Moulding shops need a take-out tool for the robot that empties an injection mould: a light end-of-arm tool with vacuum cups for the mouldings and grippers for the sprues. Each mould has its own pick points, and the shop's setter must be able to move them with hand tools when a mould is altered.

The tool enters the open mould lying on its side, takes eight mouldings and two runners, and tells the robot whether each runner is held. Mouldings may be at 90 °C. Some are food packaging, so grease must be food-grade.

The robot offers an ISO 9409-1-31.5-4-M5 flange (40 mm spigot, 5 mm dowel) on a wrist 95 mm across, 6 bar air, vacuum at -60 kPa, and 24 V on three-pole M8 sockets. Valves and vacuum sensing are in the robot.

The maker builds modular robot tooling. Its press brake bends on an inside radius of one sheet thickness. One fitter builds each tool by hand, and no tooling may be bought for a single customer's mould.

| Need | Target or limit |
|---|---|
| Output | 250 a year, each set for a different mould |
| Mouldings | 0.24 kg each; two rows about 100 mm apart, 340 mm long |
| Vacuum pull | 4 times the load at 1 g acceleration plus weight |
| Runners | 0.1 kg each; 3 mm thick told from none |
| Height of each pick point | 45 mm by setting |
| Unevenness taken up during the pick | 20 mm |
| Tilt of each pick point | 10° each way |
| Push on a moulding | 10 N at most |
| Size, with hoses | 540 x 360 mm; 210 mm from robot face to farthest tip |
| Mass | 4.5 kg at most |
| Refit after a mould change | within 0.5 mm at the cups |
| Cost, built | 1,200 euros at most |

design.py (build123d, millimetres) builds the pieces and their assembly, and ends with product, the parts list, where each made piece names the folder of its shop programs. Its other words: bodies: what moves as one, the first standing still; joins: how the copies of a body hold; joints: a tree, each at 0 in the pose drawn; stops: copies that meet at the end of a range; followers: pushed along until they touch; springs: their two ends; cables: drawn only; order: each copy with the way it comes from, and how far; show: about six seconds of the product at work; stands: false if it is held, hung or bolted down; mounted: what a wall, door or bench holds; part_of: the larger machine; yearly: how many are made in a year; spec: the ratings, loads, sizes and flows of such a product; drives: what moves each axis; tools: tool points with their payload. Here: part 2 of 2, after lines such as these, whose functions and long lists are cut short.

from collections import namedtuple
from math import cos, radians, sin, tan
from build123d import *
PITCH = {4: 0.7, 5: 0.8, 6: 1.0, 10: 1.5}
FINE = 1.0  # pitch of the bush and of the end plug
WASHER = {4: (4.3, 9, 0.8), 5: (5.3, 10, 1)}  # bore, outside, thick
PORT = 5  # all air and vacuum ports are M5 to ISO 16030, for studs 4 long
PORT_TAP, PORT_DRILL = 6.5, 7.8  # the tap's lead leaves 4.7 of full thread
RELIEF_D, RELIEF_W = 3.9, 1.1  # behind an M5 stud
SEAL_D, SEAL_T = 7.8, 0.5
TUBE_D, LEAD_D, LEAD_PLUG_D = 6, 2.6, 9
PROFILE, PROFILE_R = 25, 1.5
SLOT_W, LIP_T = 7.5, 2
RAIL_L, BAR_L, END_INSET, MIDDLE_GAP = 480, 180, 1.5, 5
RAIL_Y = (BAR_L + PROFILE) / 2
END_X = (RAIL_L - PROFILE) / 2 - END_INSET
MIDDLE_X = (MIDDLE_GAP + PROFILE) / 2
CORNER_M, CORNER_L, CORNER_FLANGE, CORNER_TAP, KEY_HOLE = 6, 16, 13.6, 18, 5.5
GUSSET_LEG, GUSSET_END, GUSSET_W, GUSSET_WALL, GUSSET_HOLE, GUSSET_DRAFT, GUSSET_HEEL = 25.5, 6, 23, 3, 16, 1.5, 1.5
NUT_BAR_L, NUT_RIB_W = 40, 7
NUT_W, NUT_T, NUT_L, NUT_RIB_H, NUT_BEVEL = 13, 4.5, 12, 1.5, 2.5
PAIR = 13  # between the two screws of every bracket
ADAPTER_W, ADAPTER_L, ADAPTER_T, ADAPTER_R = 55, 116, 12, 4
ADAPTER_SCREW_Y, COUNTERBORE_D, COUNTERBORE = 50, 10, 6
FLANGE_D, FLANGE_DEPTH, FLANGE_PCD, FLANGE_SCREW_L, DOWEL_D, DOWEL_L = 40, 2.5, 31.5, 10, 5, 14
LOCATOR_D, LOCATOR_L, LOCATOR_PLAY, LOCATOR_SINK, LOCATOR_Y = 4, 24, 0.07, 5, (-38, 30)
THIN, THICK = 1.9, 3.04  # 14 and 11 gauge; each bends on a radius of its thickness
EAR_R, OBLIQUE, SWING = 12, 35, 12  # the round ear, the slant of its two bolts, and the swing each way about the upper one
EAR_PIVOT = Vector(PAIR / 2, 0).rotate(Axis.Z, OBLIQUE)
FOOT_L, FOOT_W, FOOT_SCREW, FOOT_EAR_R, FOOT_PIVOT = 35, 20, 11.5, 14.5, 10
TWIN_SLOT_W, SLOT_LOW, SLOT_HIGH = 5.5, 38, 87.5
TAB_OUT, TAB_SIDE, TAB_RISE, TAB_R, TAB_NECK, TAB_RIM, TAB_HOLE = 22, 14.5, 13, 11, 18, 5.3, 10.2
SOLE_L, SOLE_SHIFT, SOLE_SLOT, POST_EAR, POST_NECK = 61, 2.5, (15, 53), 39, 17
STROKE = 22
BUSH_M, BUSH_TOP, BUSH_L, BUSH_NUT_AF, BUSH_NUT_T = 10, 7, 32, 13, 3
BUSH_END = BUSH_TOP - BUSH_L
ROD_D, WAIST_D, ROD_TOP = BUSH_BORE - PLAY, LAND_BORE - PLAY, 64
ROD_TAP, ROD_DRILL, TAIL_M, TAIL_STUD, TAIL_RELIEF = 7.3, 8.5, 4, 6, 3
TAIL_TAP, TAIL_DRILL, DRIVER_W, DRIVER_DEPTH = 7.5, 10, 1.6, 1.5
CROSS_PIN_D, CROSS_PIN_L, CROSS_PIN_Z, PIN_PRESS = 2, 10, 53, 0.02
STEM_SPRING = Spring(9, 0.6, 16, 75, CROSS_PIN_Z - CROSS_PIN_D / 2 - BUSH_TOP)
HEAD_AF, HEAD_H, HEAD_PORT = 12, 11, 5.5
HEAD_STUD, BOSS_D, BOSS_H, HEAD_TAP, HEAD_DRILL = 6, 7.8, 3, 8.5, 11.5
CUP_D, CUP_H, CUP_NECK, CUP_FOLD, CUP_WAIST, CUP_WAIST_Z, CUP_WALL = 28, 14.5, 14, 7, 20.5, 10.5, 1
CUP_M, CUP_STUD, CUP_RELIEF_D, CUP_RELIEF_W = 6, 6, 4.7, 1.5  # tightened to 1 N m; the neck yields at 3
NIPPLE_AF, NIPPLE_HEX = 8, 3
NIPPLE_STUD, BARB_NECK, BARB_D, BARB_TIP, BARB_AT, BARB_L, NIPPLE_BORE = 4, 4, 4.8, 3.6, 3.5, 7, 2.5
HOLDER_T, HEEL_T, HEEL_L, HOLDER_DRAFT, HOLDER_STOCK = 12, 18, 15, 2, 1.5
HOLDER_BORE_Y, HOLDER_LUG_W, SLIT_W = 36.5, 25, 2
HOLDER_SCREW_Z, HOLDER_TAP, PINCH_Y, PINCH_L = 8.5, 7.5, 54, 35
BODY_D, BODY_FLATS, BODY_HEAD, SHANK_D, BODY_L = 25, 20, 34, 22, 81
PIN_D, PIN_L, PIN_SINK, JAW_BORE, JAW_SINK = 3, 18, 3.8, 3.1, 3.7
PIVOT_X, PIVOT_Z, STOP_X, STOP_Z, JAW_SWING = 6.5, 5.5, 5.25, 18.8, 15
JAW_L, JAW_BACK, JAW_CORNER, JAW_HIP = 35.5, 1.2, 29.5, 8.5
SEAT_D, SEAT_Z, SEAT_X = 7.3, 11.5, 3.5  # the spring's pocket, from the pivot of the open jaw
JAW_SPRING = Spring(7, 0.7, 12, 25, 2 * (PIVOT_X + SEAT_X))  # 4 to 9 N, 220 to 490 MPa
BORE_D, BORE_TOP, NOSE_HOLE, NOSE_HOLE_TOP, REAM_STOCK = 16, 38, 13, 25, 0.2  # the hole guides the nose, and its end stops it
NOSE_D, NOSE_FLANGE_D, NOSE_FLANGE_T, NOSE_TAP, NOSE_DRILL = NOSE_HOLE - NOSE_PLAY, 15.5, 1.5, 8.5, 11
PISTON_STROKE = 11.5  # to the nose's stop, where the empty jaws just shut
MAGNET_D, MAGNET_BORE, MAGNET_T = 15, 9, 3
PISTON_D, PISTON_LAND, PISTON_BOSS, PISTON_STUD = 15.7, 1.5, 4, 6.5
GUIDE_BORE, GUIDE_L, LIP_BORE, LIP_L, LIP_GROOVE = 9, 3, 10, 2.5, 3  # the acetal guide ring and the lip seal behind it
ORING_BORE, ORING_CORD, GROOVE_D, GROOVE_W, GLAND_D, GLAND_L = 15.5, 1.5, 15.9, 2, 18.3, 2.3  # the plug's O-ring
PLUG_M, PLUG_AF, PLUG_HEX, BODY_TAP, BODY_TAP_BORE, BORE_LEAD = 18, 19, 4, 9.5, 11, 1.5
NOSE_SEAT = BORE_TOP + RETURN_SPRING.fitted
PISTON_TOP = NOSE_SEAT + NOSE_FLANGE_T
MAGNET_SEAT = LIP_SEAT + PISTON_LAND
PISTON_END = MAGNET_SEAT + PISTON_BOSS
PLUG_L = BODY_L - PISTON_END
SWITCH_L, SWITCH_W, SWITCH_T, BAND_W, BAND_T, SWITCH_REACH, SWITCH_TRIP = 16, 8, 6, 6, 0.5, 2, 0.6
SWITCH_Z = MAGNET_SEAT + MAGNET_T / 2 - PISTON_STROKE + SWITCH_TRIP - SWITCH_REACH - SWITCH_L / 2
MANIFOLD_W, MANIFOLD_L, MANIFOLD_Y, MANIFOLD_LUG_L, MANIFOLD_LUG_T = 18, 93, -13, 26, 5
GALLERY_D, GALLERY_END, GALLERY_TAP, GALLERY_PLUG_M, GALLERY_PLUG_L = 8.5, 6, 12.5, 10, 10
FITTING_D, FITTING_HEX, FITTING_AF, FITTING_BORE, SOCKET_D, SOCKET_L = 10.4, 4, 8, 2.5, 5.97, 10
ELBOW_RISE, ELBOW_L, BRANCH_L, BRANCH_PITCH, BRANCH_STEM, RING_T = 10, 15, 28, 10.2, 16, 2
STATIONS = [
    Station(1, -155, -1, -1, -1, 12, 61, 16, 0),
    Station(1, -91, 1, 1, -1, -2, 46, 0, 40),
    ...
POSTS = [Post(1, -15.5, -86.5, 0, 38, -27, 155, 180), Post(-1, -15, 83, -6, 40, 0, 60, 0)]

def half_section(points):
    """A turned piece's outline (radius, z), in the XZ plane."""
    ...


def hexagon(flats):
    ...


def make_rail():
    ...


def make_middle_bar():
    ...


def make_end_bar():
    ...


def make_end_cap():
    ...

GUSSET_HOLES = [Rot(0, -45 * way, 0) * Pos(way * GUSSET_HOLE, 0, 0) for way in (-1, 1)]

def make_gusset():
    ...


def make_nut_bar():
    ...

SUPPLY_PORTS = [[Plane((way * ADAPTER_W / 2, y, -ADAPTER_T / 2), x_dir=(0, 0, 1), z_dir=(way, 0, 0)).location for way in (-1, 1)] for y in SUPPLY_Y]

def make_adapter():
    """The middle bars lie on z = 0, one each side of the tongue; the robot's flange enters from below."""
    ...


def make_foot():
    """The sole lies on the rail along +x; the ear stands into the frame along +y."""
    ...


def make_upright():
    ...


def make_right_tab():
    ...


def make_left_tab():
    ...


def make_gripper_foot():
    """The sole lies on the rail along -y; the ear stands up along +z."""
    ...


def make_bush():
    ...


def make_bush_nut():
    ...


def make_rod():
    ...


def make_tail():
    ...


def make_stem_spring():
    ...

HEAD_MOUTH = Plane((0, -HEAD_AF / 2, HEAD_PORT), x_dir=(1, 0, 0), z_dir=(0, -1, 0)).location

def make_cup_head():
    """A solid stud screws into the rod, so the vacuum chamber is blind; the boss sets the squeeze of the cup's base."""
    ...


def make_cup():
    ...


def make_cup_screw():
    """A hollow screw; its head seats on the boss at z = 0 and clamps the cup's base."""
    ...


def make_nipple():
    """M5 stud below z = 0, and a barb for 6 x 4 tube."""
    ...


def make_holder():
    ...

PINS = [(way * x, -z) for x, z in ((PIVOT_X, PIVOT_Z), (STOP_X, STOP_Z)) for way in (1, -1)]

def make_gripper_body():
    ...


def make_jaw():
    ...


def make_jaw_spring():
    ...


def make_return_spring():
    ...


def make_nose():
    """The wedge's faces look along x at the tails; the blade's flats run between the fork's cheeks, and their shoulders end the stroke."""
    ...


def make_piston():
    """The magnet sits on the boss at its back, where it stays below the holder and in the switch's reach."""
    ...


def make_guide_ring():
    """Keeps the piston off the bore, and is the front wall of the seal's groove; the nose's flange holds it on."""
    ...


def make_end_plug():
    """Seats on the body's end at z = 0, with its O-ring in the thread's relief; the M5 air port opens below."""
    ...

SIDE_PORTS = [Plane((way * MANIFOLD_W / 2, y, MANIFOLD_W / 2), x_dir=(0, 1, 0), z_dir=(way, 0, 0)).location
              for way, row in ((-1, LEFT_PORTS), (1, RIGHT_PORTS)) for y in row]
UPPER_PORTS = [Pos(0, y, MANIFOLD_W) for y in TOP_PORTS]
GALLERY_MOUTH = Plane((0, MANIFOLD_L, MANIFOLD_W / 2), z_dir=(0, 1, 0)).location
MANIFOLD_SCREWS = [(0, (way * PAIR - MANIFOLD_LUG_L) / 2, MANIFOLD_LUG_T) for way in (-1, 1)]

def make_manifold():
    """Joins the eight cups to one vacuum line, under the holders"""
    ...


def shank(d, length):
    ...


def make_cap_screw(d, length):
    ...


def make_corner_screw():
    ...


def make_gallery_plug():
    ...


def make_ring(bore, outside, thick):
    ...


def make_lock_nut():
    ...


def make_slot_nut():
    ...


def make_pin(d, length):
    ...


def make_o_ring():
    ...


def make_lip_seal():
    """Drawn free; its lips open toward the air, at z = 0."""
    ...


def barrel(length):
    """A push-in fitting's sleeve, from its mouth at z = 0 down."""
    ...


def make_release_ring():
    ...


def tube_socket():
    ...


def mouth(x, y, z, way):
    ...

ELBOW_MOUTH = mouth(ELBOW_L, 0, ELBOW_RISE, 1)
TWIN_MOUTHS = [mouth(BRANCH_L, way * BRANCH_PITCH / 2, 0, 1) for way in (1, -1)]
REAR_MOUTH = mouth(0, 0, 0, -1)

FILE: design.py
def make_elbow():
    """Swivel elbow; its M5 stud has a gasket of its own."""
    with BuildPart() as elbow:
        extrude(hexagon(FITTING_AF), FITTING_HEX)
        revolve(half_section([*shank(PORT, NIPPLE_STUD), (0, 0)]), Axis.Z)
        Cylinder(FITTING_AF / 2 - 0.2, ELBOW_RISE, align=(Align.CENTER, Align.CENTER, Align.MIN))
        with Locations(ELBOW_MOUTH):
            add(barrel(ELBOW_L + FITTING_D / 2))
            add(tube_socket(), mode=Mode.SUBTRACT)
            Hole(FITTING_BORE / 2 + 0.25, ELBOW_L + 2)
        with Locations((0, 0, ELBOW_RISE)):
            Cylinder(FITTING_BORE / 2, ELBOW_RISE + NIPPLE_STUD, align=(Align.CENTER, Align.CENTER, Align.MAX), mode=Mode.SUBTRACT)
    return elbow.part


def fork(stem):
    """A Y branch along +x; its single end is a socket, or a stem that plugs into one."""
    split_at = BRANCH_L / 2
    with BuildPart() as branch:
        with Locations(*TWIN_MOUTHS):
            add(barrel(split_at + 3))
        with BuildSketch(Plane.YZ.offset(split_at - 2)):
            SlotCenterToCenter(BRANCH_PITCH, FITTING_D - 1.6)
        extrude(amount=split_at)
        if stem:
            with Locations(mouth(split_at, 0, 0, 1)):
                Cone(TUBE_D / 2 + 0.5, FITTING_D / 2 - 0.5, 6, align=(Align.CENTER, Align.CENTER, Align.MAX))
                Cylinder(TUBE_D / 2, 6 + BRANCH_STEM, align=(Align.CENTER, Align.CENTER, Align.MAX))
        else:
            with Locations(REAR_MOUTH):
                add(barrel(split_at))
                add(tube_socket(), mode=Mode.SUBTRACT)
        with Locations(*TWIN_MOUTHS):
            add(tube_socket(), mode=Mode.SUBTRACT)
            Hole(2, split_at + 1)
        with Locations(mouth(split_at + 1, 0, 0, 1)):
            Cylinder(2, BRANCH_L + BRANCH_STEM, align=(Align.CENTER, Align.CENTER, Align.MAX), mode=Mode.SUBTRACT)
        with Locations((split_at + 0.5, 0, 0)):
            Box(2.5, BRANCH_PITCH, 3, mode=Mode.SUBTRACT)
    return branch.part


def make_switch():
    """Cylinder switch on its band, which is drawn tight round the shank."""
    r = (SHANK_D - 0.03) / 2
    with BuildPart() as switch:
        with Locations((r + SWITCH_T / 2, 0, 0)):
            Box(SWITCH_T, SWITCH_W, SWITCH_L, align=(Align.CENTER, Align.CENTER, Align.MAX))
        fillet(switch.edges().filter_by(Axis.Z).group_by(Axis.X)[-1], 1.5)
        with Locations((0, 0, -SWITCH_L / 2)):
            Cylinder(r + BAND_T, BAND_W)
            Cylinder(r, BAND_W, mode=Mode.SUBTRACT)
    return switch.part


def make_lead_plug():
    with BuildPart() as plug:  # M8, three poles, IEC 61076-2-104; the lead enters at z = 0
        revolve(half_section([(0, 0), (2, 0), (3, 8), (LEAD_PLUG_D / 2, 10), (LEAD_PLUG_D / 2, 25), (4, 25), (4, 33), (3, 33), (3, 27), (0, 27)]), Axis.Z)
        with Locations((0, 0, 27)), PolarLocations(1.7, 3, 0, 270):
            Cylinder(0.5, 5, align=(Align.CENTER, Align.CENTER, Align.MIN))
    return plug.part


# Places. FRAME is the middle of the frame's underside, and the points of tubes and leads are measured from it.
FRAME = Pos(0, 0, COUNTERBORE + FLANGE_SCREW_L)
MID = FRAME * Pos(0, 0, PROFILE / 2)
CORNERS = [(x, y) for y in (-1, 1) for x in (-1, 1)]
FLIP = Rot(180, 0, 0)


def facing(at, z, x=None):
    return Plane(at, x_dir=x, z_dir=z).location


def in_slot(face):
    """The nut under the lips of a slot whose face is z = 0."""
    return face * Pos(0, 0, -LIP_T)


Chain = namedtuple("Chain", "foot slot screws upright low tab high")


def bolt_pair(centre, head_way, head_t, nut_t):
    """Where washers bear, z outward, for two bolts through an upright and what lies on its faces."""
    def ends(way, t):
        return [centre * Pos(x, 0, way * (THICK / 2 + t)) * Rot(90 - 90 * way, 0, 0) for x in (PAIR / 2, -PAIR / 2)]
    return list(zip(ends(head_way, head_t), ends(-head_way, nut_t)))


def stem_chain(s):
    rail = MID * Pos(s.x, -s.row * BAR_L / 2, 0) * Rot(0, 0, 90 - 90 * s.row)  # y points into the frame
    foot_way, side = s.foot * s.row, s.side * s.row
    foot = rail * Pos(foot_way * THICK / 2, 0, 0) * Rot(0, 90 - 90 * foot_way, 0)
    slot = foot * facing((FOOT_SCREW + PAIR / 2, 0, 0), (0, 1, 0), (1, 0, 0))
    ear = rail * Pos(0, FOOT_PIVOT, 0) * Rot(-s.lean, 0, 0) * Pos(0, EAR_PIVOT.X, -EAR_PIVOT.Y)
    upright = ear * facing((0, 0, 0), (-1, 0, 0), (0, -1, 0))
    tab = ear * Pos(side * THICK / 2, PAIR / 2, s.height) * Rot(s.lean - s.tilt, 0, 0) * Rot(0, 90 - 90 * s.rise, 0)
    on_head_side = THIN * (side == foot_way)
    return Chain(foot, slot, [slot * Pos(x, 0, THIN) for x in (-PAIR / 2, PAIR / 2)], upright,
                 bolt_pair(upright * Rot(0, 0, OBLIQUE), -foot_way, THIN, 0),
                 tab, bolt_pair(upright * Pos(0, s.height, 0), -foot_way, on_head_side, THIN - on_head_side))


def gripper_chain(p):
    foot = FRAME * Pos(p.x, p.y, PROFILE) * Rot(0, 0, 90 - 90 * p.row)
    slot = foot * Pos(SOLE_SHIFT, abs(p.y) - RAIL_Y, 0)
    ear = foot * Pos(EAR_PIVOT.X, THICK / 2, POST_EAR + EAR_PIVOT.Y) * Rot(0, p.lean, 0) * Pos(-EAR_PIVOT.X, 0, -EAR_PIVOT.Y)
    upright = ear * facing((0, 0, 0), (0, -1, 0), (1, 0, 0))
    holder = ear * Pos(0, THICK / 2, p.height + HOLDER_SCREW_Z)
    return Chain(foot, slot, [slot * Pos(x, 0, THICK) for x in (-PAIR / 2, PAIR / 2)], upright,
                 bolt_pair(upright * Rot(0, 0, OBLIQUE), -1, 0, THICK), holder, bolt_pair(upright * Pos(0, p.height, 0), 1, 0, 0))


def right_hand(s):
    return s.side * s.row * s.rise > 0


def stem_place(s, chain):
    hub = chain.tab * Pos(TAB_OUT if right_hand(s) else -TAB_OUT, TAB_SIDE, TAB_RISE - THIN * (s.rise < 0))
    return hub * Rot(0, 90 - 90 * s.rise, 0) * Rot(0, 0, 90 - 90 * s.row)


STEM_CHAINS, GRIPPER_CHAINS = [stem_chain(s) for s in STATIONS], [gripper_chain(p) for p in POSTS]
CHAINS = STEM_CHAINS + GRIPPER_CHAINS
STEMS = [stem_place(s, c) for s, c in zip(STATIONS, STEM_CHAINS)]
RODS = [at * Rot(0, 0, s.nipple) for s, at in zip(STATIONS, STEMS)]
HEADS = [at * Pos(0, 0, ROD_TOP) for at in RODS]
BORES = [c.tab * Pos(0, HOLDER_BORE_Y, BODY_HEAD) for c in GRIPPER_CHAINS]
GRIPPERS = [at * Rot(0, 0, p.turn) for p, at in zip(POSTS, BORES)]
PIVOTS = [at * Rot(0, 0, turn) * Pos(PIVOT_X, 0, -PIVOT_Z) for at in GRIPPERS for turn in (0, 180)]
SWITCHES = [at * Rot(0, 0, p.switch) * Pos(0, 0, -SWITCH_Z) for p, at in zip(POSTS, BORES)]
PINCHES = [[c.tab * facing((way * HOLDER_LUG_W / 2, PINCH_Y, -HOLDER_T / 2), (way, 0, 0)) for way in (1, -1)] for c in GRIPPER_CHAINS]
MANIFOLD = FRAME * Pos(-MIDDLE_X, MANIFOLD_Y, PROFILE)
PORTS = [at * facing((HEAD_AF / 2, 0, HEAD_PORT), (1, 0, 0)) for at in HEADS] + [MANIFOLD * at for at in SIDE_PORTS]
ELBOWS = [*[at * Rot(0, 0, p.elbow) * Pos(0, 0, -BODY_L - PLUG_HEX) * FLIP for p, at in zip(POSTS, BORES)],
          *[MANIFOLD * at * Rot(0, 0, bearing) for at, bearing in zip(UPPER_PORTS, (25, -25))],
          *[FRAME * left * Rot(0, 0, bearing) for (left, _), bearing in zip(SUPPLY_PORTS, (0, 90))]]
PLUG_IN = ELBOWS[3] * Pos(ELBOW_L - SOCKET_L + BRANCH_STEM + 6 - BRANCH_L / 2, 0, ELBOW_RISE)
AIR_BRANCH = FRAME * Pos(13, 78, 41.5) * Rot(0, 0, -105)
LEAD_PLUGS = [facing((x, y, LEAD_PLUG_D / 2), (1, 0, 0)) for x, y in ((85, -95), (95, 125))]
FLANGE_SEATS = [FRAME * Pos(x * FLANGE_PCD / 8 ** 0.5, y * FLANGE_PCD / 8 ** 0.5, -COUNTERBORE) for x, y in CORNERS]
GUSSETS = [MID * facing((x * (MIDDLE_X + PROFILE / 2), y * BAR_L / 2, 0), (x, -y, 0), (x, y, 0)) for x, y in CORNERS]
GUSSET_SLOTS = [at * hole for hole in GUSSET_HOLES for at in GUSSETS]  # bars, then rails
ADAPTER_SLOTS = [FRAME * facing((x * MIDDLE_X, y * ADAPTER_SCREW_Y, 0), (0, 0, -1), (0, 1, 0)) for x, y in CORNERS]
RAIL_SEATS = [*[at for c in CHAINS for at in c.screws], *[at * Pos(0, 0, GUSSET_WALL) for at in GUSSET_SLOTS]]
MANIFOLD_SEATS = [MANIFOLD * Pos(at) for at in MANIFOLD_SCREWS]
BOLTS = [*[pair for c in CHAINS for pair in c.low], *[pair for c in STEM_CHAINS for pair in c.high]]
HOLDER_SEATS = [head for c in GRIPPER_CHAINS for head, _ in c.high]
ON_M4, ON_M5 = Pos(0, 0, WASHER[4][2]), Pos(0, 0, WASHER[5][2])

if __name__ == "__main__":
    rail, end_bar, middle_bar, end_cap, gusset = make_rail(), make_end_bar(), make_middle_bar(), make_end_cap(), make_gusset()
    nut_bar, slot_nut, corner_screw = make_nut_bar(), make_slot_nut(), make_corner_screw()
    foot, gripper_foot, upright, right_tab, left_tab = make_foot(), make_gripper_foot(), make_upright(), make_right_tab(), make_left_tab()
    rail_screw, adapter_screw, bolt = make_cap_screw(5, 10), make_cap_screw(5, 12), make_cap_screw(4, 16)
    holder_screw, pinch_screw, lock_nut = make_cap_screw(4, 10), make_cap_screw(4, PINCH_L), make_lock_nut()
    rail_washer, washer, seal = make_ring(*WASHER[5]), make_ring(*WASHER[4]), make_ring(PORT + 0.1, SEAL_D, SEAL_T)
    bush, bush_nut, rod, tail, stem_spring = make_bush(), make_bush_nut(), make_rod(), make_tail(), make_stem_spring()
    cup_head, cup, cup_screw, nipple = make_cup_head(), make_cup(), make_cup_screw(), make_nipple()
    holder, body, jaw, nose, piston, end_plug = make_holder(), make_gripper_body(), make_jaw(), make_nose(), make_piston(), make_end_plug()
    jaw_spring, return_spring, o_ring = make_jaw_spring(), make_return_spring(), make_o_ring()
    cross_pin, jaw_pin, magnet = make_pin(CROSS_PIN_D, CROSS_PIN_L), make_pin(PIN_D, PIN_L), make_ring(MAGNET_BORE, MAGNET_D, MAGNET_T)
    elbow, switch, lead_plug, release_ring = make_elbow(), make_switch(), make_lead_plug(), make_release_ring()
    guide_ring, lip_seal, locator, flange_screw = make_guide_ring(), make_lip_seal(), make_pin(LOCATOR_D, LOCATOR_L), make_cap_screw(5, FLANGE_SCREW_L)
    assembly = Compound(children=[
        FRAME * make_adapter(),  # Adapter-1
        *[at * flange_screw for at in FLANGE_SEATS],  # Flange screw
        FRAME * Pos(FLANGE_PCD / 2, 0, -DOWEL_L) * make_pin(DOWEL_D, DOWEL_L),  # Flange dowel-1
        *[FRAME * Pos(MIDDLE_X, y, -ADAPTER_T) * locator for y in LOCATOR_Y],  # Locating pin
        *[MID * Pos(x * MIDDLE_X, 0, 0) * middle_bar for x in (-1, 1)],  # Middle bar
        *[MID * Pos(0, y * RAIL_Y, 0) * rail for y in (-1, 1)],  # Rail
        *[MID * Pos(x * END_X, 0, 0) * end_bar for x in (-1, 1)],  # End bar
        *[MID * facing((x * END_X, y * (BAR_L / 2 + LIP_T), 0), (0, y, 0)) * corner_screw for x, y in CORNERS],  # Corner screw
        *[MID * facing((x * RAIL_L / 2, y * RAIL_Y, 0), (-x, 0, 0), (0, 1, 0)) * end_cap for x, y in CORNERS],  # End cap
        *[at * gusset for at in GUSSETS],  # Gusset
        *[in_slot(at) * slot_nut for at in GUSSET_SLOTS + ADAPTER_SLOTS],  # Slot nut
        *[at * Pos(0, 0, ADAPTER_T - COUNTERBORE) * adapter_screw for at in ADAPTER_SLOTS],  # Adapter screw
        *[in_slot(c.slot) * nut_bar for c in CHAINS],  # Nut bar
        in_slot(MANIFOLD * Pos(0, -MANIFOLD_LUG_L / 2, 0) * Rot(0, 0, 90)) * nut_bar,  # Nut bar-11
        *[at * rail_washer for at in RAIL_SEATS + MANIFOLD_SEATS],  # Rail washer
        *[at * ON_M5 * rail_screw for at in RAIL_SEATS],  # Rail screw
        *[at * ON_M5 * adapter_screw for at in MANIFOLD_SEATS],  # Manifold screw
        *[c.foot * foot for c in STEM_CHAINS],  # Foot
        *[c.foot * gripper_foot for c in GRIPPER_CHAINS],  # Gripper foot
        *[c.upright * upright for c in CHAINS],  # Upright
        *[c.tab * right_tab for s, c in zip(STATIONS, STEM_CHAINS) if right_hand(s)],  # Right tab
        *[c.tab * left_tab for s, c in zip(STATIONS, STEM_CHAINS) if not right_hand(s)],  # Left tab
        *[head * ON_M4 * bolt for head, _ in BOLTS],  # Bolt
        *[nut * ON_M4 * lock_nut for _, nut in BOLTS],  # Lock nut
        *[at * washer for pair in BOLTS for at in pair],  # Washer
        *[at * bush for at in STEMS],  # Bush
        *[at * Pos(0, 0, z) * bush_nut for at in STEMS for z in (0, -THIN - BUSH_NUT_T)],  # Bush nut
        *[at * rod for at in RODS],  # Rod
        *[at * Pos(0, 0, BUSH_END) * tail for at in STEMS],  # Tail
        *[at * facing((-CROSS_PIN_L / 2, 0, CROSS_PIN_Z), (1, 0, 0)) * cross_pin for at in RODS],  # Cross pin
        *[at * Pos(0, 0, BUSH_TOP) * stem_spring for at in STEMS],  # Stem spring
        *[at * Rot(0, 0, 90) * cup_head for at in HEADS],  # Cup head
        *[at * Pos(0, 0, HEAD_H) * cup for at in HEADS],  # Cup
        *[at * Pos(0, 0, HEAD_H + BOSS_H) * cup_screw for at in HEADS],  # Cup screw
        *[at * seal for at in PORTS],  # Sealing washer
        *[at * Pos(0, 0, SEAL_T) * nipple for at in PORTS],  # Nipple
        *[c.tab * holder for c in GRIPPER_CHAINS],  # Holder
        *[at * washer for at in HOLDER_SEATS],  # Washer
        *[at * ON_M4 * holder_screw for at in HOLDER_SEATS],  # Holder screw
        *[at * washer for pair in PINCHES for at in pair],  # Washer
        *[head * ON_M4 * pinch_screw for head, _ in PINCHES],  # Pinch screw
        *[nut * ON_M4 * lock_nut for _, nut in PINCHES],  # Pinch nut
        *[at * body for at in GRIPPERS],  # Gripper body
        *[at * Rot(0, JAW_SWING, 0) * jaw for at in PIVOTS],  # Jaw
        *[at * facing((x, -PIN_L / 2, z), (0, 1, 0)) * jaw_pin for at in GRIPPERS for x, z in PINS],  # Jaw pin
        *[at * facing((-JAW_SPRING.fitted / 2, 0, SEAT_Z - PIVOT_Z), (1, 0, 0)) * jaw_spring for at in GRIPPERS],  # Jaw spring
        *[at * nose for at in GRIPPERS],  # Nose
        *[at * piston for at in GRIPPERS],  # Piston
        *[at * Pos(0, 0, -MAGNET_SEAT - MAGNET_T) * magnet for at in GRIPPERS],  # Magnet
        *[at * Pos(0, 0, -PISTON_TOP - GUIDE_L) * guide_ring for at in GRIPPERS],  # Guide ring
        *[at * Pos(0, 0, -PISTON_TOP - GUIDE_L - LIP_L) * lip_seal for at in GRIPPERS],  # Piston seal
        *[at * Pos(0, 0, GROOVE_W / 2 - BODY_L) * o_ring for at in GRIPPERS],  # O-ring
        *[at * Pos(0, 0, -NOSE_SEAT) * return_spring for at in GRIPPERS],  # Return spring
        *[at * Pos(0, 0, -BODY_L) * end_plug for at in GRIPPERS],  # End plug
        *[at * switch for at in SWITCHES],  # Switch
        *[at * lead_plug for at in LEAD_PLUGS],  # Lead plug
        MANIFOLD * make_manifold(),  # Manifold-1
        MANIFOLD * GALLERY_MOUTH * make_gallery_plug(),  # Gallery plug-1
        *[at * elbow for at in ELBOWS],  # Elbow
        *[at * ELBOW_MOUTH * release_ring for at in ELBOWS],  # Elbow ring
        PLUG_IN * fork(stem=True),  # Vacuum branch-1
        *[PLUG_IN * at * release_ring for at in TWIN_MOUTHS],  # Vacuum branch ring
        AIR_BRANCH * fork(stem=False),  # Air branch-1
        *[AIR_BRANCH * at * release_ring for at in (*TWIN_MOUTHS, REAR_MOUTH)],  # Air branch ring
    ])


# The product

def named(piece, numbers):
    return [f"{piece}-{n}" for n in numbers]


def every(piece, count):
    return named(piece, range(1, count + 1))


def point(at, x=0, y=0, z=0):
    return [round(v, 4) for v in (at * Pos(x, y, z)).position]


def way(at, x=0, y=0, z=1):
    return [round(v, 6) for v in (at * Pos(x, y, z)).position - at.position]


def thread(male, d, start, end, pitch=None):
    """start and end are heights on the z axis, or points."""
    start, end = ([0, 0, p] if isinstance(p, (int, float)) else p for p in (start, end))
    return {"male": male, "d": d, "pitch": pitch or PITCH[d], "from": start, "to": end}


def made(folder, material, finish, *threads):
    return {"folder": folder, "material": material, "finish": finish, **({"threads": list(threads)} if threads else {})}


def fitting(name, grams, *threads):
    return {"bought": name, "finish": "black plastic", "material": "PBT-GF30", "grams": grams, **({"threads": list(threads)} if threads else {})}


def ring_of(name):
    return {"bought": name, "finish": "#3c86cf plastic", "material": "acetal (POM)", "grams": 0.2}


ELBOW, PLUG_Y, UNION_Y = "push-in elbow M5, 6 mm tube", "push-in Y with 6 mm stem", "push-in Y, 6 mm tube"
STEM_NUMBERS, GRIPPER_NUMBERS = range(1, len(STATIONS) + 1), range(1, len(POSTS) + 1)
TABS = [f"{'Right' if right_hand(s) else 'Left'} tab-{sum(right_hand(t) == right_hand(s) for t in STATIONS[:k])}"
        for k, s in enumerate(STATIONS, 1)]

PIECES = {
    "Adapter": made("adapter", "aluminium 6061-T6", "aluminium",
                    *[thread(False, PORT, point(at), point(at, z=-PORT_TAP)) for pair in SUPPLY_PORTS for at in pair]),
    "Middle bar": made("middle_bar", "aluminium 6063-T6", "aluminium"),
    "Rail": made("rail", "aluminium 6063-T6", "aluminium"),
    "End bar": made("end_bar", "aluminium 6063-T6", "aluminium"),
    "End cap": made("end_cap", "PA6", "black plastic"),
    "Gusset": made("gusset", "aluminium A356", "cast aluminium"),
    "Nut bar": made("nut_bar", "steel C45", "blackened steel"),
    "Foot": made("foot", "mild steel S235", "zinc steel"),
    "Gripper foot": made("gripper_foot", "mild steel S235", "zinc steel"),
    "Upright": made("upright", "structural steel S355", "zinc steel"),
    "Right tab": made("right_tab", "mild steel S235", "zinc steel"),
    "Left tab": made("left_tab", "mild steel S235", "zinc steel"),
    "Bush": made("bush", "brass C360", "brass", thread(True, BUSH_M, BUSH_END, BUSH_TOP, FINE)),
    "Bush nut": made("bush_nut", "brass C360", "brass", thread(False, BUSH_M, 0, BUSH_NUT_T, FINE)),
    "Rod": made("rod", "stainless steel 303", "steel", thread(False, 5, ROD_TOP, ROD_TOP - ROD_TAP),
                thread(True, TAIL_M, BUSH_END - RELIEF_W, BUSH_END - TAIL_STUD)),
    "Tail": made("tail", "stainless steel 303", "steel", thread(False, TAIL_M, 0, -TAIL_TAP)),
    "Stem spring": made("stem_spring", "spring steel", "blackened steel"),
    "Cup head": made("cup_head", "brass C360", "nickel", thread(True, 5, -RELIEF_W, -HEAD_STUD), thread(False, CUP_M, HEAD_H + BOSS_H, HEAD_H + BOSS_H - HEAD_TAP),
                     thread(False, PORT, point(HEAD_MOUTH), point(HEAD_MOUTH, z=-NIPPLE_STUD))),
    "Cup": made("cup", "silicone", "frosted clear"),
    "Cup screw": made("cup_screw", "brass C360", "nickel", thread(True, CUP_M, -CUP_RELIEF_W, -CUP_STUD)),
    "Nipple": made("nipple", "brass C360", "brass", thread(True, PORT, -RELIEF_W, -NIPPLE_STUD)),
    "Holder": made("holder", "aluminium A356", "cast aluminium"),

    "Gripper body": made("gripper_body", "aluminium 6061-T6", "aluminium", thread(False, PLUG_M, GLAND_L - BODY_L, BODY_TAP - BODY_L, FINE)),
    "Jaw": made("jaw", "alloy steel 42CrMo4", "zinc steel"),
    "Jaw spring": made("jaw_spring", "spring steel", "blackened steel"),
    "Return spring": made("return_spring", "spring steel", "blackened steel"),
    "Nose": made("nose", "steel C45", "steel", thread(False, 5, -PISTON_TOP, NOSE_TAP - PISTON_TOP)),
    "Piston": made("piston", "aluminium 6061-T6", "aluminium", thread(True, 5, RELIEF_W - PISTON_TOP, PISTON_STUD - PISTON_TOP)),
    "Guide ring": made("guide_ring", "acetal (POM)", "white plastic"),
    "End plug": made("end_plug", "aluminium 6061-T6", "aluminium", thread(True, PLUG_M, GROOVE_W, PLUG_L, FINE),
                     thread(False, PORT, -PLUG_HEX, PORT_TAP - PLUG_HEX)),
    "Manifold": made("manifold", "aluminium 6061-T6", "aluminium",
                     *[thread(False, PORT, point(at), point(at, z=-NIPPLE_STUD)) for at in SIDE_PORTS + UPPER_PORTS]),
    "Corner screw": {"bought": f"flanged button head screw M{CORNER_M} x {CORNER_L}, class 10.9", "finish": "zinc steel", "material": "steel", "grams": 5,
                     "threads": [thread(True, CORNER_M, 0, -CORNER_L)]},
    "Flange screw": {"bought": f"ISO4762 M5x{FLANGE_SCREW_L}", "finish": "blackened steel", "hosted": True},
    "Flange dowel": {"bought": f"ISO2338 {DOWEL_D}x{DOWEL_L}"},
    "Locating pin": {"bought": f"ISO2338 {LOCATOR_D}x{LOCATOR_L}"},
    "Adapter screw": {"bought": "ISO4762 M5x12", "finish": "blackened steel"},
    "Manifold screw": {"bought": "ISO4762 M5x12", "finish": "blackened steel"},
    "Rail screw": {"bought": "ISO4762 M5x10", "finish": "blackened steel"},
    "Rail washer": {"bought": "ISO7089 M5", "finish": "zinc steel"},
    "Bolt": {"bought": "ISO4762 M4x16", "finish": "zinc steel"},
    "Holder screw": {"bought": "ISO4762 M4x10", "finish": "zinc steel"},
    "Pinch screw": {"bought": f"ISO4762 M4x{PINCH_L}", "finish": "zinc steel"},
    "Lock nut": {"bought": "ISO10511 M4", "finish": "zinc steel"},
    "Pinch nut": {"bought": "ISO10511 M4", "finish": "zinc steel"},
    "Washer": {"bought": "ISO7089 M4", "finish": "zinc steel"},
    "Gallery plug": {"bought": f"ISO4026 M{GALLERY_PLUG_M}x{GALLERY_PLUG_L}"},
    "Cross pin": {"bought": f"ISO2338 {CROSS_PIN_D}x{CROSS_PIN_L}", "finish": "blackened steel"},
    "Jaw pin": {"bought": f"ISO2338 {PIN_D}x{PIN_L}"},
    "O-ring": {"bought": f"ORING {ORING_BORE}x{ORING_CORD}", "material": "rubber NBR"},
    "Piston seal": {"bought": f"pneumatic piston lip seal {BORE_D} x {LIP_BORE} x {LIP_L}", "finish": "black rubber", "material": "rubber NBR", "grams": 0.3},
    "Slot nut": {"bought": "T-slot nut M5 with spring ball", "finish": "zinc steel", "material": "steel", "grams": 5,
                 "threads": [thread(False, 5, NUT_RIB_H, -NUT_T)]},
    "Sealing washer": {"bought": "nylon sealing washer for M5 fittings", "finish": "white plastic", "material": "PA6", "grams": 0.02},
    "Magnet": {"bought": "plastic-bonded ring magnet 15 x 9 x 3", "finish": "black plastic", "material": "ferrite", "grams": 1.3},
    "Switch": fitting("cylinder switch 24 V 0.1 A PNP, 0.3 m lead, with band clip for 22 mm", 6),
    "Lead plug": fitting("moulded M8 plug, 3 poles", 6),
    "Elbow": fitting(ELBOW, 4, thread(True, PORT, 0, -NIPPLE_STUD)),
    "Elbow ring": ring_of(ELBOW),
    "Vacuum branch": fitting(PLUG_Y, 4),
    "Vacuum branch ring": ring_of(PLUG_Y),
    "Air branch": fitting(UNION_Y, 5),
    "Air branch ring": ring_of(UNION_Y),
}

# Tubes and leads. The robot brings three supplies, and holds the valves, the vacuum switch and the stop circuit:
#   vacuum, -60 kPa: the adapter's rear port, Elbow-6, the blue loop, Elbow-3, manifold; then six nipples and the vacuum branch, one tube to each cup
#   air, 6 bar, 2.3 cm3 a stroke of each piston: the adapter's front port, Elbow-5, the yellow loop, air branch; then Elbow-1 and -2, one to each cylinder
#   24 V, 0.1 A: Lead plug-1 and -2, three cores (plus, 0 V, signal) to Switch-1 and -2, each to an input of the robot
# At a mould change the two loops are pulled from the adapter's elbows. The leads are 300 long, which reaches the sockets on the
# robot's wrist from the top of a holder's slot; here their plugs lie loose, as the tool is delivered.
# Each cup's tube is at least 10 longer than the farthest reach of any one of its station's settings.
BLUE, YELLOW, BLACK = "#1478d2 plastic", "#e2b414 plastic", "black rubber"


def run(d, finish, start, between, end):
    """A tube from one end to another; each is a body and places on it, z outward. The points between are in the frame's axes."""
    spots = [start[-1].position, *[(FRAME * Pos(p)).position for p in between], end[-1].position]
    middle = [["frame", list(b), [round(v, 3) for v in ((b - a).normalized() * (c - b).length + (c - b).normalized() * (b - a).length).normalized()]]
              for a, b, c in zip(spots, spots[1:], spots[2:])]
    return {"d": d, "finish": finish,
            "through": [*[[start[0], point(at), way(at)] for at in start[1:]], *middle, *[[end[0], point(at), way(at, z=-1)] for at in end[:0:-1]]]}


def barb(k):
    return f"stem {k + 1}" if k < len(STATIONS) else "frame", *[PORTS[k] * Pos(0, 0, SEAL_T + NIPPLE_HEX + z) for z in (0, BARB_L)]


def socket(at, body="frame"):
    return body, at * Pos(0, 0, 1 - SOCKET_L), at * Pos(0, 0, RING_T)


CABLES = [
    run(TUBE_D, BLUE, barb(0), [(-131, -40, 117), (-102, -52, 112), (-81, -30, 70), (-76, -19, 55), (-63, -10, 40)], barb(9)),
    run(TUBE_D, BLUE, barb(1), [(-40, -23, 96), (-45, -15, 82), (-68, -1, 62), (-72, 22, 40)], barb(11)),
    run(TUBE_D, BLUE, barb(2), [(58, -3, 108), (73, 12, 86), (64, 19, 55), (48, 24, 49)], socket(PLUG_IN * TWIN_MOUTHS[1])),
    run(TUBE_D, BLUE, barb(3), [(180, 7, 114), (149, 26, 70), (92, 35, 42), (47, 42, 35)], barb(13)),
    run(TUBE_D, BLUE, barb(4), [(-160, 5, 99), (-150, 5, 59), (-111, -3, 25), (-57, -5, 27)], barb(8)),
    run(TUBE_D, BLUE, barb(5), [(-77, 11, 127), (-68, 11, 76), (-65, 16, 62)], barb(10)),
    run(TUBE_D, BLUE, barb(6), [(85, 44, 122), (106, 34, 96), (95, 31, 52), (46, 35, 48)], socket(PLUG_IN * TWIN_MOUTHS[0])),
    run(TUBE_D, BLUE, barb(7), [(155, -16, 111), (144, -19, 99), (93, 2, 51), (50, 27, 41)], barb(12)),
    run(TUBE_D, BLUE, socket(ELBOWS[5] * ELBOW_MOUTH),
        [(-45, 108, -8), (-49, 125, -3), (-24, 157, 30), (-7, 160, 39), (47, 148, 59), (62, 124, 64), (36, 55, 69), (28, 39, 69)],
        socket(ELBOWS[2] * ELBOW_MOUTH)),
    run(TUBE_D, YELLOW, socket(ELBOWS[4] * ELBOW_MOUTH),
        [(-37, 23, 50), (-37, 0, 73), (-12, -15, 85), (7, -7, 83), (20, 41, 65), (54, 88, 54), (83, 125, 38), (66, 150, 17), (23, 142, 28)],
        socket(AIR_BRANCH * REAR_MOUTH)),
    run(TUBE_D, YELLOW, socket(AIR_BRANCH * TWIN_MOUTHS[0]), [(6, 33, 44), (-38, 4, 59), (-45, -9, 57)], socket(ELBOWS[0] * ELBOW_MOUTH, "gripper 1")),
    run(TUBE_D, YELLOW, socket(AIR_BRANCH * TWIN_MOUTHS[1]),
        [(-2, -9, 92), (-9, -23, 91), (-33, -31, 66), (-38, -18, 54)], socket(ELBOWS[1] * ELBOW_MOUTH, "gripper 2")),
    run(LEAD_D, BLACK, ("gripper 1", SWITCHES[0] * Pos((SHANK_D + SWITCH_T) / 2, 0, -SWITCH_L) * FLIP),
        [(-42, -22, 42), (-50, -25, 26), (-60, -57, 13), (-65, -76, 4), (-57, -99, -11), (-24, -104, -14), (32, -91, -12)], ("frame", LEAD_PLUGS[0] * FLIP)),
    run(LEAD_D, BLACK, ("gripper 2", SWITCHES[1] * Pos((SHANK_D + SWITCH_T) / 2, 0, -SWITCH_L) * FLIP),
        [(-34, 44, 54), (-43, 52, 10), (-48, 84, -12), (-47, 100, -14), (-15, 143, -12), (37, 139, -10)], ("frame", LEAD_PLUGS[1] * FLIP)),
]


def put(copies, direction, travel):
    return {"put": [copies] if isinstance(copies, str) else copies, "from": direction, "travel": travel}


def screwed(washer, screw, at):
    return [put(washer, way(at), 4), put(screw, way(at), 18)]


def bolted(k):
    head, nut = BOLTS[k - 1]
    return [*screwed(f"Washer-{2 * k - 1}", f"Bolt-{k}", head), *screwed(f"Washer-{2 * k}", f"Lock nut-{k}", nut)]


def on_rail(numbers):
    return [step for k in numbers for step in screwed(f"Rail washer-{k}", f"Rail screw-{k}", RAIL_SEATS[k - 1])]


def adapter_steps():
    return [{"put": ["Adapter-1"]}, put(["Flange dowel-1", *every("Locating pin", 2)], [0, 0, 1], 30), put(every("Flange screw", 4), [0, 0, 1], 20)]


def bracket_steps(k):
    """A bracket goes on its rail without the stem, before the frame is closed, so that a straight driver reaches its screws."""
    s, up, down = STATIONS[k - 1], way(STEMS[k - 1]), way(STEMS[k - 1], z=-1)
    bracket = [{"put": [f"Upright-{k}"]}, put(f"Foot-{k}", [s.foot, 0, 0], 20), *bolted(2 * k - 1), *bolted(2 * k),
               put(TABS[k - 1], [s.side, 0, 0], 20), *bolted(19 + 2 * k), *bolted(20 + 2 * k),
               put(f"Bush-{k}", up, 40), put(f"Bush nut-{2 * k - 1}", up, 15), put(f"Bush nut-{2 * k}", down, 30)]
    return [{"group": f"bracket {k}", "steps": bracket}, put(f"@bracket {k}", [0, s.row, 0], 30), *on_rail((2 * k - 1, 2 * k))]


def rail_steps(j, y):
    """The gussets go on the middle bars first; the rail comes with its brackets, and steps aside so that their bolts pass the gussets."""
    corners = [(k, x) for k, (x, side) in enumerate(CORNERS, 1) if side == y]
    rail = [{"put": [f"Rail-{j}"]}, *[put(f"Slot nut-{k + 4}", [x, 0, 0], RAIL_L / 2) for k, x in corners]]
    for x, k in sorted(((c.slot.position.X, k) for k, c in enumerate(CHAINS, 1) if c.slot.position.Y * y > 0), key=lambda xk: abs(xk[0])):
        rail.append(put(f"Nut bar-{k}", [x / abs(x), 0, 0], round(RAIL_L / 2 - abs(x) + NUT_BAR_L)))
    rail += [step for k, s in enumerate(STATIONS, 1) if s.row == -y for step in bracket_steps(k)]
    gussets = [step for k, x in corners for step in (put(f"Gusset-{k}", [x, 0, 0], 30), *on_rail([20 + k]))]
    screws = [{"put": [f"{piece}-{24 + k}"], "path": [[0, -75 * y, 0], [0, 0, 120]]} for k, _ in corners for piece in ("Rail washer", "Rail screw")]
    return [*gussets, {"group": f"rail {j}", "steps": rail}, {"put": [f"@rail {j}"], "path": [[0, 4 * y, 0], [5, 0, 0], [0, 90 * y, 0]]}, *screws]


def frame_steps():
    steps = [put(every("Middle bar", 2), [0, 0, 1], 30)]
    for y, numbers in ((-1, (9, 10)), (1, (11, 12))):
        steps.append(put(named("Slot nut", numbers), [0, y, 0], BAR_L / 2))
    steps.append(put(every("Adapter screw", 4), [0, 0, -1], 20))
    steps += [put(["Slot nut-1", "Slot nut-2", "Nut bar-11"], [0, -1, 0], BAR_L / 2), put(["Slot nut-3", "Slot nut-4"], [0, 1, 0], BAR_L / 2)]
    steps += [*rail_steps(1, -1), *rail_steps(2, 1)]
    for k, x in ((1, -1), (2, 1)):
        steps += [{"group": f"end {k}", "steps": [{"put": [f"End bar-{k}"]}, put(f"Corner screw-{k}", [0, -1, 0], 20), put(f"Corner screw-{k + 2}", [0, 1, 0], 20)]},
                  put(f"@end {k}", [x, 0, 0], 40), put(named("End cap", (k, k + 2)), [x, 0, 0], 15)]
    return steps


def nipple_steps(k):
    return screwed(f"Sealing washer-{k}", f"Nipple-{k}", PORTS[k - 1])


def elbow_step(k):
    return put([f"Elbow-{k}", f"Elbow ring-{k}"], way(ELBOWS[k - 1]), 10)


def manifold_steps():
    block = [{"put": ["Manifold-1"]}, put("Gallery plug-1", [0, 1, 0], 15), *[s for k in range(9, 15) for s in nipple_steps(k)],
             elbow_step(3), elbow_step(4), put(["Vacuum branch-1", *every("Vacuum branch ring", 2)], way(PLUG_IN, 1, 0, 0), 20)]
    return [{"group": "manifold", "steps": block}, put("@manifold", [0, 0, 1], 40),
            *[s for k, at in enumerate(MANIFOLD_SEATS, 1) for s in screwed(f"Rail washer-{len(RAIL_SEATS) + k}", f"Manifold screw-{k}", at)]]


def stem_steps(k):
    up, down = way(STEMS[k - 1]), way(STEMS[k - 1], z=-1)
    rod = [{"put": [f"Rod-{k}"]}, put(f"Cross pin-{k}", way(RODS[k - 1], 1, 0, 0), 15), put(f"Stem spring-{k}", down, 90),
           put(f"Cup head-{k}", up, 15), *nipple_steps(k), put(f"Cup-{k}", up, 15), put(f"Cup screw-{k}", up, 25)]
    return [{"group": f"rod {k}", "steps": rod}, put(f"@rod {k}", up, 50), put(f"Tail-{k}", down, 15)]


def gripper_steps(k):
    """The stop pins go in first; each jaw slides in sideways against its stop pin, and is pinned before the next piece comes."""
    at, c, n = GRIPPERS[k - 1], GRIPPER_CHAINS[k - 1], k + len(STATIONS)
    up, down, back, right, left, slip = way(at), way(at, z=-1), way(c.tab, 0, 1, 0), way(at, 1, 0, 0), way(at, -1, 0, 0), way(at, 0, 1, 0)
    head, nut = PINCHES[k - 1]
    piston = [{"put": [f"Piston-{k}"]}, put(f"Magnet-{k}", down, 15), put(f"Piston seal-{k}", up, 15), put(f"Guide ring-{k}", up, 15), put(f"Nose-{k}", up, 15)]
    plug = [{"put": [f"End plug-{k}"]}, put(f"O-ring-{k}", up, 10)]
    gripper = [{"put": [f"Gripper body-{k}"]}, put(named("Jaw pin", (4 * k - 1, 4 * k)), slip, 25),
               put(f"Jaw-{2 * k - 1}", right, 15), put(f"Jaw pin-{4 * k - 3}", slip, 25), put(f"Jaw spring-{k}", left, 15),
               put(f"Jaw-{2 * k}", left, 15), put(f"Jaw pin-{4 * k - 2}", slip, 25),
               put(f"Return spring-{k}", down, 50), put(f"@piston {k}", down, 60), put(f"@plug {k}", down, 20)]
    post = [{"put": [f"Upright-{n}"]}, put(f"Gripper foot-{k}", way(c.tab, 0, -1, 0), 20), *bolted(2 * n - 1), *bolted(2 * n),
            put(f"Holder-{k}", back, 20), *[s for j in (2 * k - 1, 2 * k) for s in screwed(f"Washer-{72 + j}", f"Holder screw-{j}", HOLDER_SEATS[j - 1])],
            put(f"@gripper {k}", up, 55), put(f"Washer-{75 + 2 * k}", way(head), 4), put(f"Pinch screw-{k}", way(head), 40),
            *screwed(f"Washer-{76 + 2 * k}", f"Pinch nut-{k}", nut), put(f"Switch-{k}", down, 40), elbow_step(k)]
    groups = zip(("piston", "plug", "gripper", "post"), (piston, plug, gripper, post))
    return [*[{"group": f"{name} {k}", "steps": steps} for name, steps in groups], put(f"@post {k}", [0, 0, 1], 40), *on_rail((2 * n - 1, 2 * n))]


def loose_steps():
    return [put(["Air branch-1", *every("Air branch ring", 3)], way(AIR_BRANCH, -1, 0, 0), 50), put(every("Lead plug", 2), [0, 0, -1], 20)]


def stems(depth):
    return {f"stem {k}": depth for k in STEM_NUMBERS}


def pistons(stroke):
    return {f"piston {k}": stroke for k in GRIPPER_NUMBERS}


def slot_range(height):
    spare = (TWIN_SLOT_W - 4) / 2
    return [SLOT_LOW - spare - height, SLOT_HIGH + spare - height]


# How far each setting goes until something meets, in mm and degrees. Once its neighbours are moved too, a foot runs the rail's
# whole free length and a sole its whole slot; the arc slots in uprights and tabs give 24 and 12 degrees more
FOOT_ROOM = [[-22.8, 40.4], [-40.4, 1.5], [-2, 32.4], [-32.4, 28.7], [-24.8, 24.4], [-24.4, 15.5], [-9.5, 18.9], [-18.9, 19.2]]
LEAN_OUT, LEAN_IN, TILT = -15.4, 13.1, 19.8
TILT_ROOM = {3: [-TILT, 19.3], 7: [-15.9, TILT]}
POST_ROOM = [([-21.4, 24.2], [-1.2, 31.3], -14.9, None), ([-40.6, 13.5], [-4.7, 3], -30.3, [-122, 135.5])]  # along, across, lean, turn


def rail_set(n):
    return [f"Nut bar-{n}", *named("Rail screw", (2 * n - 1, 2 * n)), *named("Rail washer", (2 * n - 1, 2 * n))]


def bolt_set(first):
    return [*named("Bolt", (first, first + 1)), *named("Lock nut", (first, first + 1)), *named("Washer", range(2 * first - 1, 2 * first + 3))]


def setting(name, kind, on, moves, at, axis, ends, clamped):
    """What is set by hand with its screws slack, and stays set by their friction; a gripper's holder is a slit collar."""
    return {"name": name, "type": kind, "on": on, "moves": moves, "at": at, "axis": axis, **({"range": ends} if ends else {}), "holds_by": clamped}


def stem_settings(k, s, c):
    along, lean, tilt = FOOT_ROOM[k - 1], [round(end - s.lean, 1) for end in (LEAN_OUT, LEAN_IN)], TILT_ROOM.get(k, [-TILT, TILT])
    height = setting(f"tab {k}", "turn-slide", f"upright {k}", f"tab {k}", point(c.upright, -PAIR / 2, s.height), way(c.upright, 0, 1, 0),
                     {"slide": slot_range(s.height), "turn": tilt}, [TABS[k - 1], f"Upright-{k}"])
    return [setting(f"foot {k}", "slide", "frame", f"foot {k}", point(c.slot), [1, 0, 0], along, [f"Foot-{k}", f"Rail-{(3 - s.row) // 2}"]),
            setting(f"upright {k}", "hinge", f"foot {k}", f"upright {k}", point(c.upright, *EAR_PIVOT), way(c.upright), lean, [f"Upright-{k}", f"Foot-{k}"]),
            {**height, "about": way(c.upright)}]


def post_settings(k, p, c):
    n, (along, across, lean, turn) = k + len(STATIONS), POST_ROOM[k - 1]
    return [setting(f"foot {n}", "slide", "frame", f"nut {k}", point(c.slot), [1, 0, 0], along, [f"Nut bar-{n}", f"Rail-{k}"]),
            setting(f"sole {k}", "slide", f"nut {k}", f"foot {n}", point(c.slot), [0, p.row, 0], across, [f"Gripper foot-{k}", f"Rail washer-{2 * n}"]),
            setting(f"upright {n}", "hinge", f"foot {n}", f"upright {n}", point(c.upright, *EAR_PIVOT), way(c.upright), [lean, round(LEAN_IN + p.lean, 1)],
                    [f"Upright-{n}", f"Gripper foot-{k}"]),
            setting(f"holder {k}", "slide", f"upright {n}", f"holder {k}", point(c.upright, y=p.height), way(c.upright, 0, 1, 0), slot_range(p.height),
                    [f"Holder-{k}", f"Upright-{n}"]),
            setting(f"gripper {k}", "hinge", f"holder {k}", f"gripper {k}", point(BORES[k - 1]), way(BORES[k - 1]), turn, [f"Gripper body-{k}", f"Holder-{k}"])]


BAR, VACUUM, CUP_PULL, JAW_TORQUE = 6, -0.6, 19, 800  # bar, bar, N, N mm
THRUST = round(BAR / 10 * 3.14 * BORE_D ** 2 / 4)
JAWS = [(j, (j + 1) // 2, at) for j, at in enumerate(PIVOTS, 1)]

product = {
    "name": "Eight-cup take-out tool with two sprue grippers",
    "yearly": 250,
    "pieces": PIECES,
    "bodies": {
        "frame": ["Adapter-1"],
        **{f"foot {k}": [f"Foot-{k}", *rail_set(k)] for k in STEM_NUMBERS},
        **{f"nut {k}": rail_set(k + len(STATIONS)) for k in GRIPPER_NUMBERS},
        **{f"foot {k + len(STATIONS)}": [f"Gripper foot-{k}"] for k in GRIPPER_NUMBERS},
        **{f"upright {n}": [f"Upright-{n}", *bolt_set(2 * n - 1)] for n in range(1, len(CHAINS) + 1)},
        **{f"tab {k}": [TABS[k - 1], f"Bush-{k}", *named("Bush nut", (2 * k - 1, 2 * k)), *bolt_set(19 + 2 * k)] for k in STEM_NUMBERS},
        **{f"holder {k}": [f"Holder-{k}", f"Pinch screw-{k}", f"Pinch nut-{k}", *named("Holder screw", (2 * k - 1, 2 * k)),
                           *named("Washer", (71 + 2 * k, 72 + 2 * k, 75 + 2 * k, 76 + 2 * k))] for k in GRIPPER_NUMBERS},
        **{f"gripper {k}": [*[f"{p}-{k}" for p in ("Gripper body", "End plug", "O-ring", "Switch", "Elbow", "Elbow ring")],
                            *named("Jaw pin", range(4 * k - 3, 4 * k + 1))] for k in GRIPPER_NUMBERS},
        **{f"stem {k}": [f"{p}-{k}" for p in ("Rod", "Tail", "Cross pin", "Cup head", "Cup", "Cup screw", "Sealing washer", "Nipple")] for k in STEM_NUMBERS},
        **{f"piston {k}": [f"{p}-{k}" for p in ("Piston", "Nose", "Magnet", "Guide ring", "Piston seal")] for k in GRIPPER_NUMBERS},
        **{f"jaw {j}": [f"Jaw-{j}"] for j, _, _ in JAWS},
    },
    "joins": [
        *[[pin, "Adapter-1", "press"] for pin in ("Flange dowel-1", *every("Locating pin", 2))],
        *[[f"End cap-{k}", f"Rail-{(k + 1) // 2}", "press"] for k in range(1, 5)],
        *[[f"Cross pin-{k}", f"Rod-{k}", "press"] for k in STEM_NUMBERS],
        *[[f"Jaw pin-{k}", f"Gripper body-{(k + 3) // 4}", "press"] for k in range(1, 9)],
        *[[f"Switch-{k}", f"Gripper body-{k}", "clamp"] for k in GRIPPER_NUMBERS],
        *[[f"Magnet-{k}", f"Piston-{k}", "glue"] for k in GRIPPER_NUMBERS],
        ["Vacuum branch-1", "Elbow-4", "press"],  # the elbow's collet holds the stem, and its ring lets it go
    ],
    "joints": [
        *[j for k, s, c in zip(STEM_NUMBERS, STATIONS, STEM_CHAINS) for j in stem_settings(k, s, c)],
        *[j for k, p, c in zip(GRIPPER_NUMBERS, POSTS, GRIPPER_CHAINS) for j in post_settings(k, p, c)],
        # A rod can also turn in its bush as far as its tube lets it, and a cup's bellows gives 7 mm
        *[{"name": f"stem {k}", "type": "slide", "on": f"tab {k}", "moves": f"stem {k}", "at": point(at), "axis": way(at, z=-1), "range": [0, STROKE]}
          for k, at in enumerate(STEMS, 1)],
        *[{"name": f"piston {k}", "type": "slide", "on": f"gripper {k}", "moves": f"piston {k}", "at": point(at, z=-PISTON_END), "axis": way(at),
           "range": [0, PISTON_STROKE]} for k, at in enumerate(GRIPPERS, 1)],
        *[{"name": f"jaw {j}", "type": "hinge", "on": f"gripper {k}", "moves": f"jaw {j}", "at": point(at), "axis": way(at, 0, -1, 0), "range": [0, JAW_SWING]}
          for j, k, at in JAWS],
    ],
    "stops": [
        *[{"joint": f"stem {k}", "at": at, "between": [f"{p}-{k}", f"Bush-{k}"]} for k in STEM_NUMBERS for at, p in ((0, "Tail"), (STROKE, "Rod"))],
        *[{"joint": f"piston {k}", "at": 0, "between": [f"Piston-{k}", f"End plug-{k}"]} for k in GRIPPER_NUMBERS],
        *[{"joint": f"piston {k}", "at": PISTON_STROKE, "between": [f"Nose-{k}", f"Gripper body-{k}"]} for k in GRIPPER_NUMBERS],
        *[{"joint": f"jaw {j}", "at": 0, "between": [f"Jaw-{j}", f"Jaw pin-{j + 2 * k}"]} for j, k, _ in JAWS],
    ],
    "followers": [{"joint": f"jaw {j}", "between": [f"Jaw-{j}", f"Nose-{k}"], "toward": -1} for j, k, _ in JAWS],
    "springs": [
        *[{"copy": f"Stem spring-{k}", "from": [f"tab {k}", point(at, z=BUSH_TOP)], "to": [f"stem {k}", point(at, z=BUSH_TOP + STEM_SPRING.fitted)]}
          for k, at in enumerate(STEMS, 1)],
        *[{"copy": f"Return spring-{k}", "from": [f"piston {k}", point(at, z=-NOSE_SEAT)], "to": [f"gripper {k}", point(at, z=-BORE_TOP)]}
          for k, at in enumerate(GRIPPERS, 1)],
        *[{"copy": f"Jaw spring-{k}", "from": [f"jaw {2 * k}", point(PIVOTS[2 * k - 1], SEAT_X, 0, SEAT_Z)],
           "to": [f"jaw {2 * k - 1}", point(PIVOTS[2 * k - 2], SEAT_X, 0, SEAT_Z)]} for k in GRIPPER_NUMBERS],
    ],
    "drives": [{"joint": f"piston {k}", "by": [f"Gripper body-{k}", f"Piston-{k}"], "rated": THRUST, "peak": THRUST, "speed": 300} for k in GRIPPER_NUMBERS],
    "tools": [*[{"on": f"Cup-{k}", "at": point(at, z=HEAD_H + CUP_H), "payload_kg": 0.24} for k, at in enumerate(HEADS, 1)],
              *[{"on": f"Jaw-{2 * k}", "at": point(at, z=JAW_CORNER - PIVOT_Z), "payload_kg": 0.1} for k, at in enumerate(GRIPPERS, 1)]],
    "cables": CABLES,
    "order": [*adapter_steps(), *frame_steps(), elbow_step(5), elbow_step(6), *manifold_steps(), *[s for k in GRIPPER_NUMBERS for s in gripper_steps(k)],
              *[s for k in STEM_NUMBERS for s in stem_steps(k)], *loose_steps()],
    "show": [
        {"move": stems(STROKE - 2), "seconds": 1.4},  # the cups meet the mouldings
        {"move": pistons(PISTON_STROKE), "seconds": 0.6},  # the jaws take the runner
        {"move": stems(0), "seconds": 1.4},  # the robot draws back
        {"move": pistons(0), "seconds": 0.6},  # the runner drops
        {"move": stems(STROKE / 2), "seconds": 1},  # the mouldings are set down
        {"move": stems(0), "seconds": 1},
    ],
    "stands": False,
    "mounted": ["Adapter-1"],
    "part_of": "take-out robot of an injection moulding machine",
    "spec": {
        "grams": 3700,
        "mates": [["Adapter-1", f"PCD {FLANGE_PCD}"]],
        "volts": 24,
        "work": [{"drive": f"piston {k}", "by": "fluid", "out": f"jaw {2 * k}", "travel": JAW_SWING, "newtons": JAW_TORQUE, "rated": THRUST} for k in GRIPPER_NUMBERS],
        "loads": [*[{"in": f"Gripper body-{k}", "bar": BAR} for k in GRIPPER_NUMBERS],
                  *[{"on": f"Cup screw-{k}", "newtons": CUP_PULL, "way": way(HEADS[k - 1])} for k in STEM_NUMBERS]],
        "flows": [
            *[{"of": "air", "bar": VACUUM, "in": point(head, z=HEAD_H + BOSS_H), "out": point(port, z=NIPPLE_HEX + BARB_L - 1), "bore": 2}
              for head, port in zip(HEADS, PORTS)],
            {"of": "air", "bar": VACUUM, "in": point(PORTS[len(STATIONS)], z=NIPPLE_HEX + BARB_L - 1), "out": point(ELBOWS[2] * ELBOW_MOUTH, z=-SOCKET_L - 1), "bore": 2},
            *[{"of": "air", "bar": BAR, "in": point(ELBOWS[k] * ELBOW_MOUTH, z=-SOCKET_L - 1), "out": point(at, z=DRIVER_DEPTH / 2 - PISTON_END), "bore": 1.5}
              for k, at in enumerate(GRIPPERS)],
            *[{"of": "air", "bar": bar, "in": point(right, z=-1), "out": point(at * ELBOW_MOUTH, z=-SOCKET_L - 1), "bore": 2}
              for (_, right), at, bar in zip(SUPPLY_PORTS, ELBOWS[4:], (BAR, VACUUM))],
        ],
    },
}
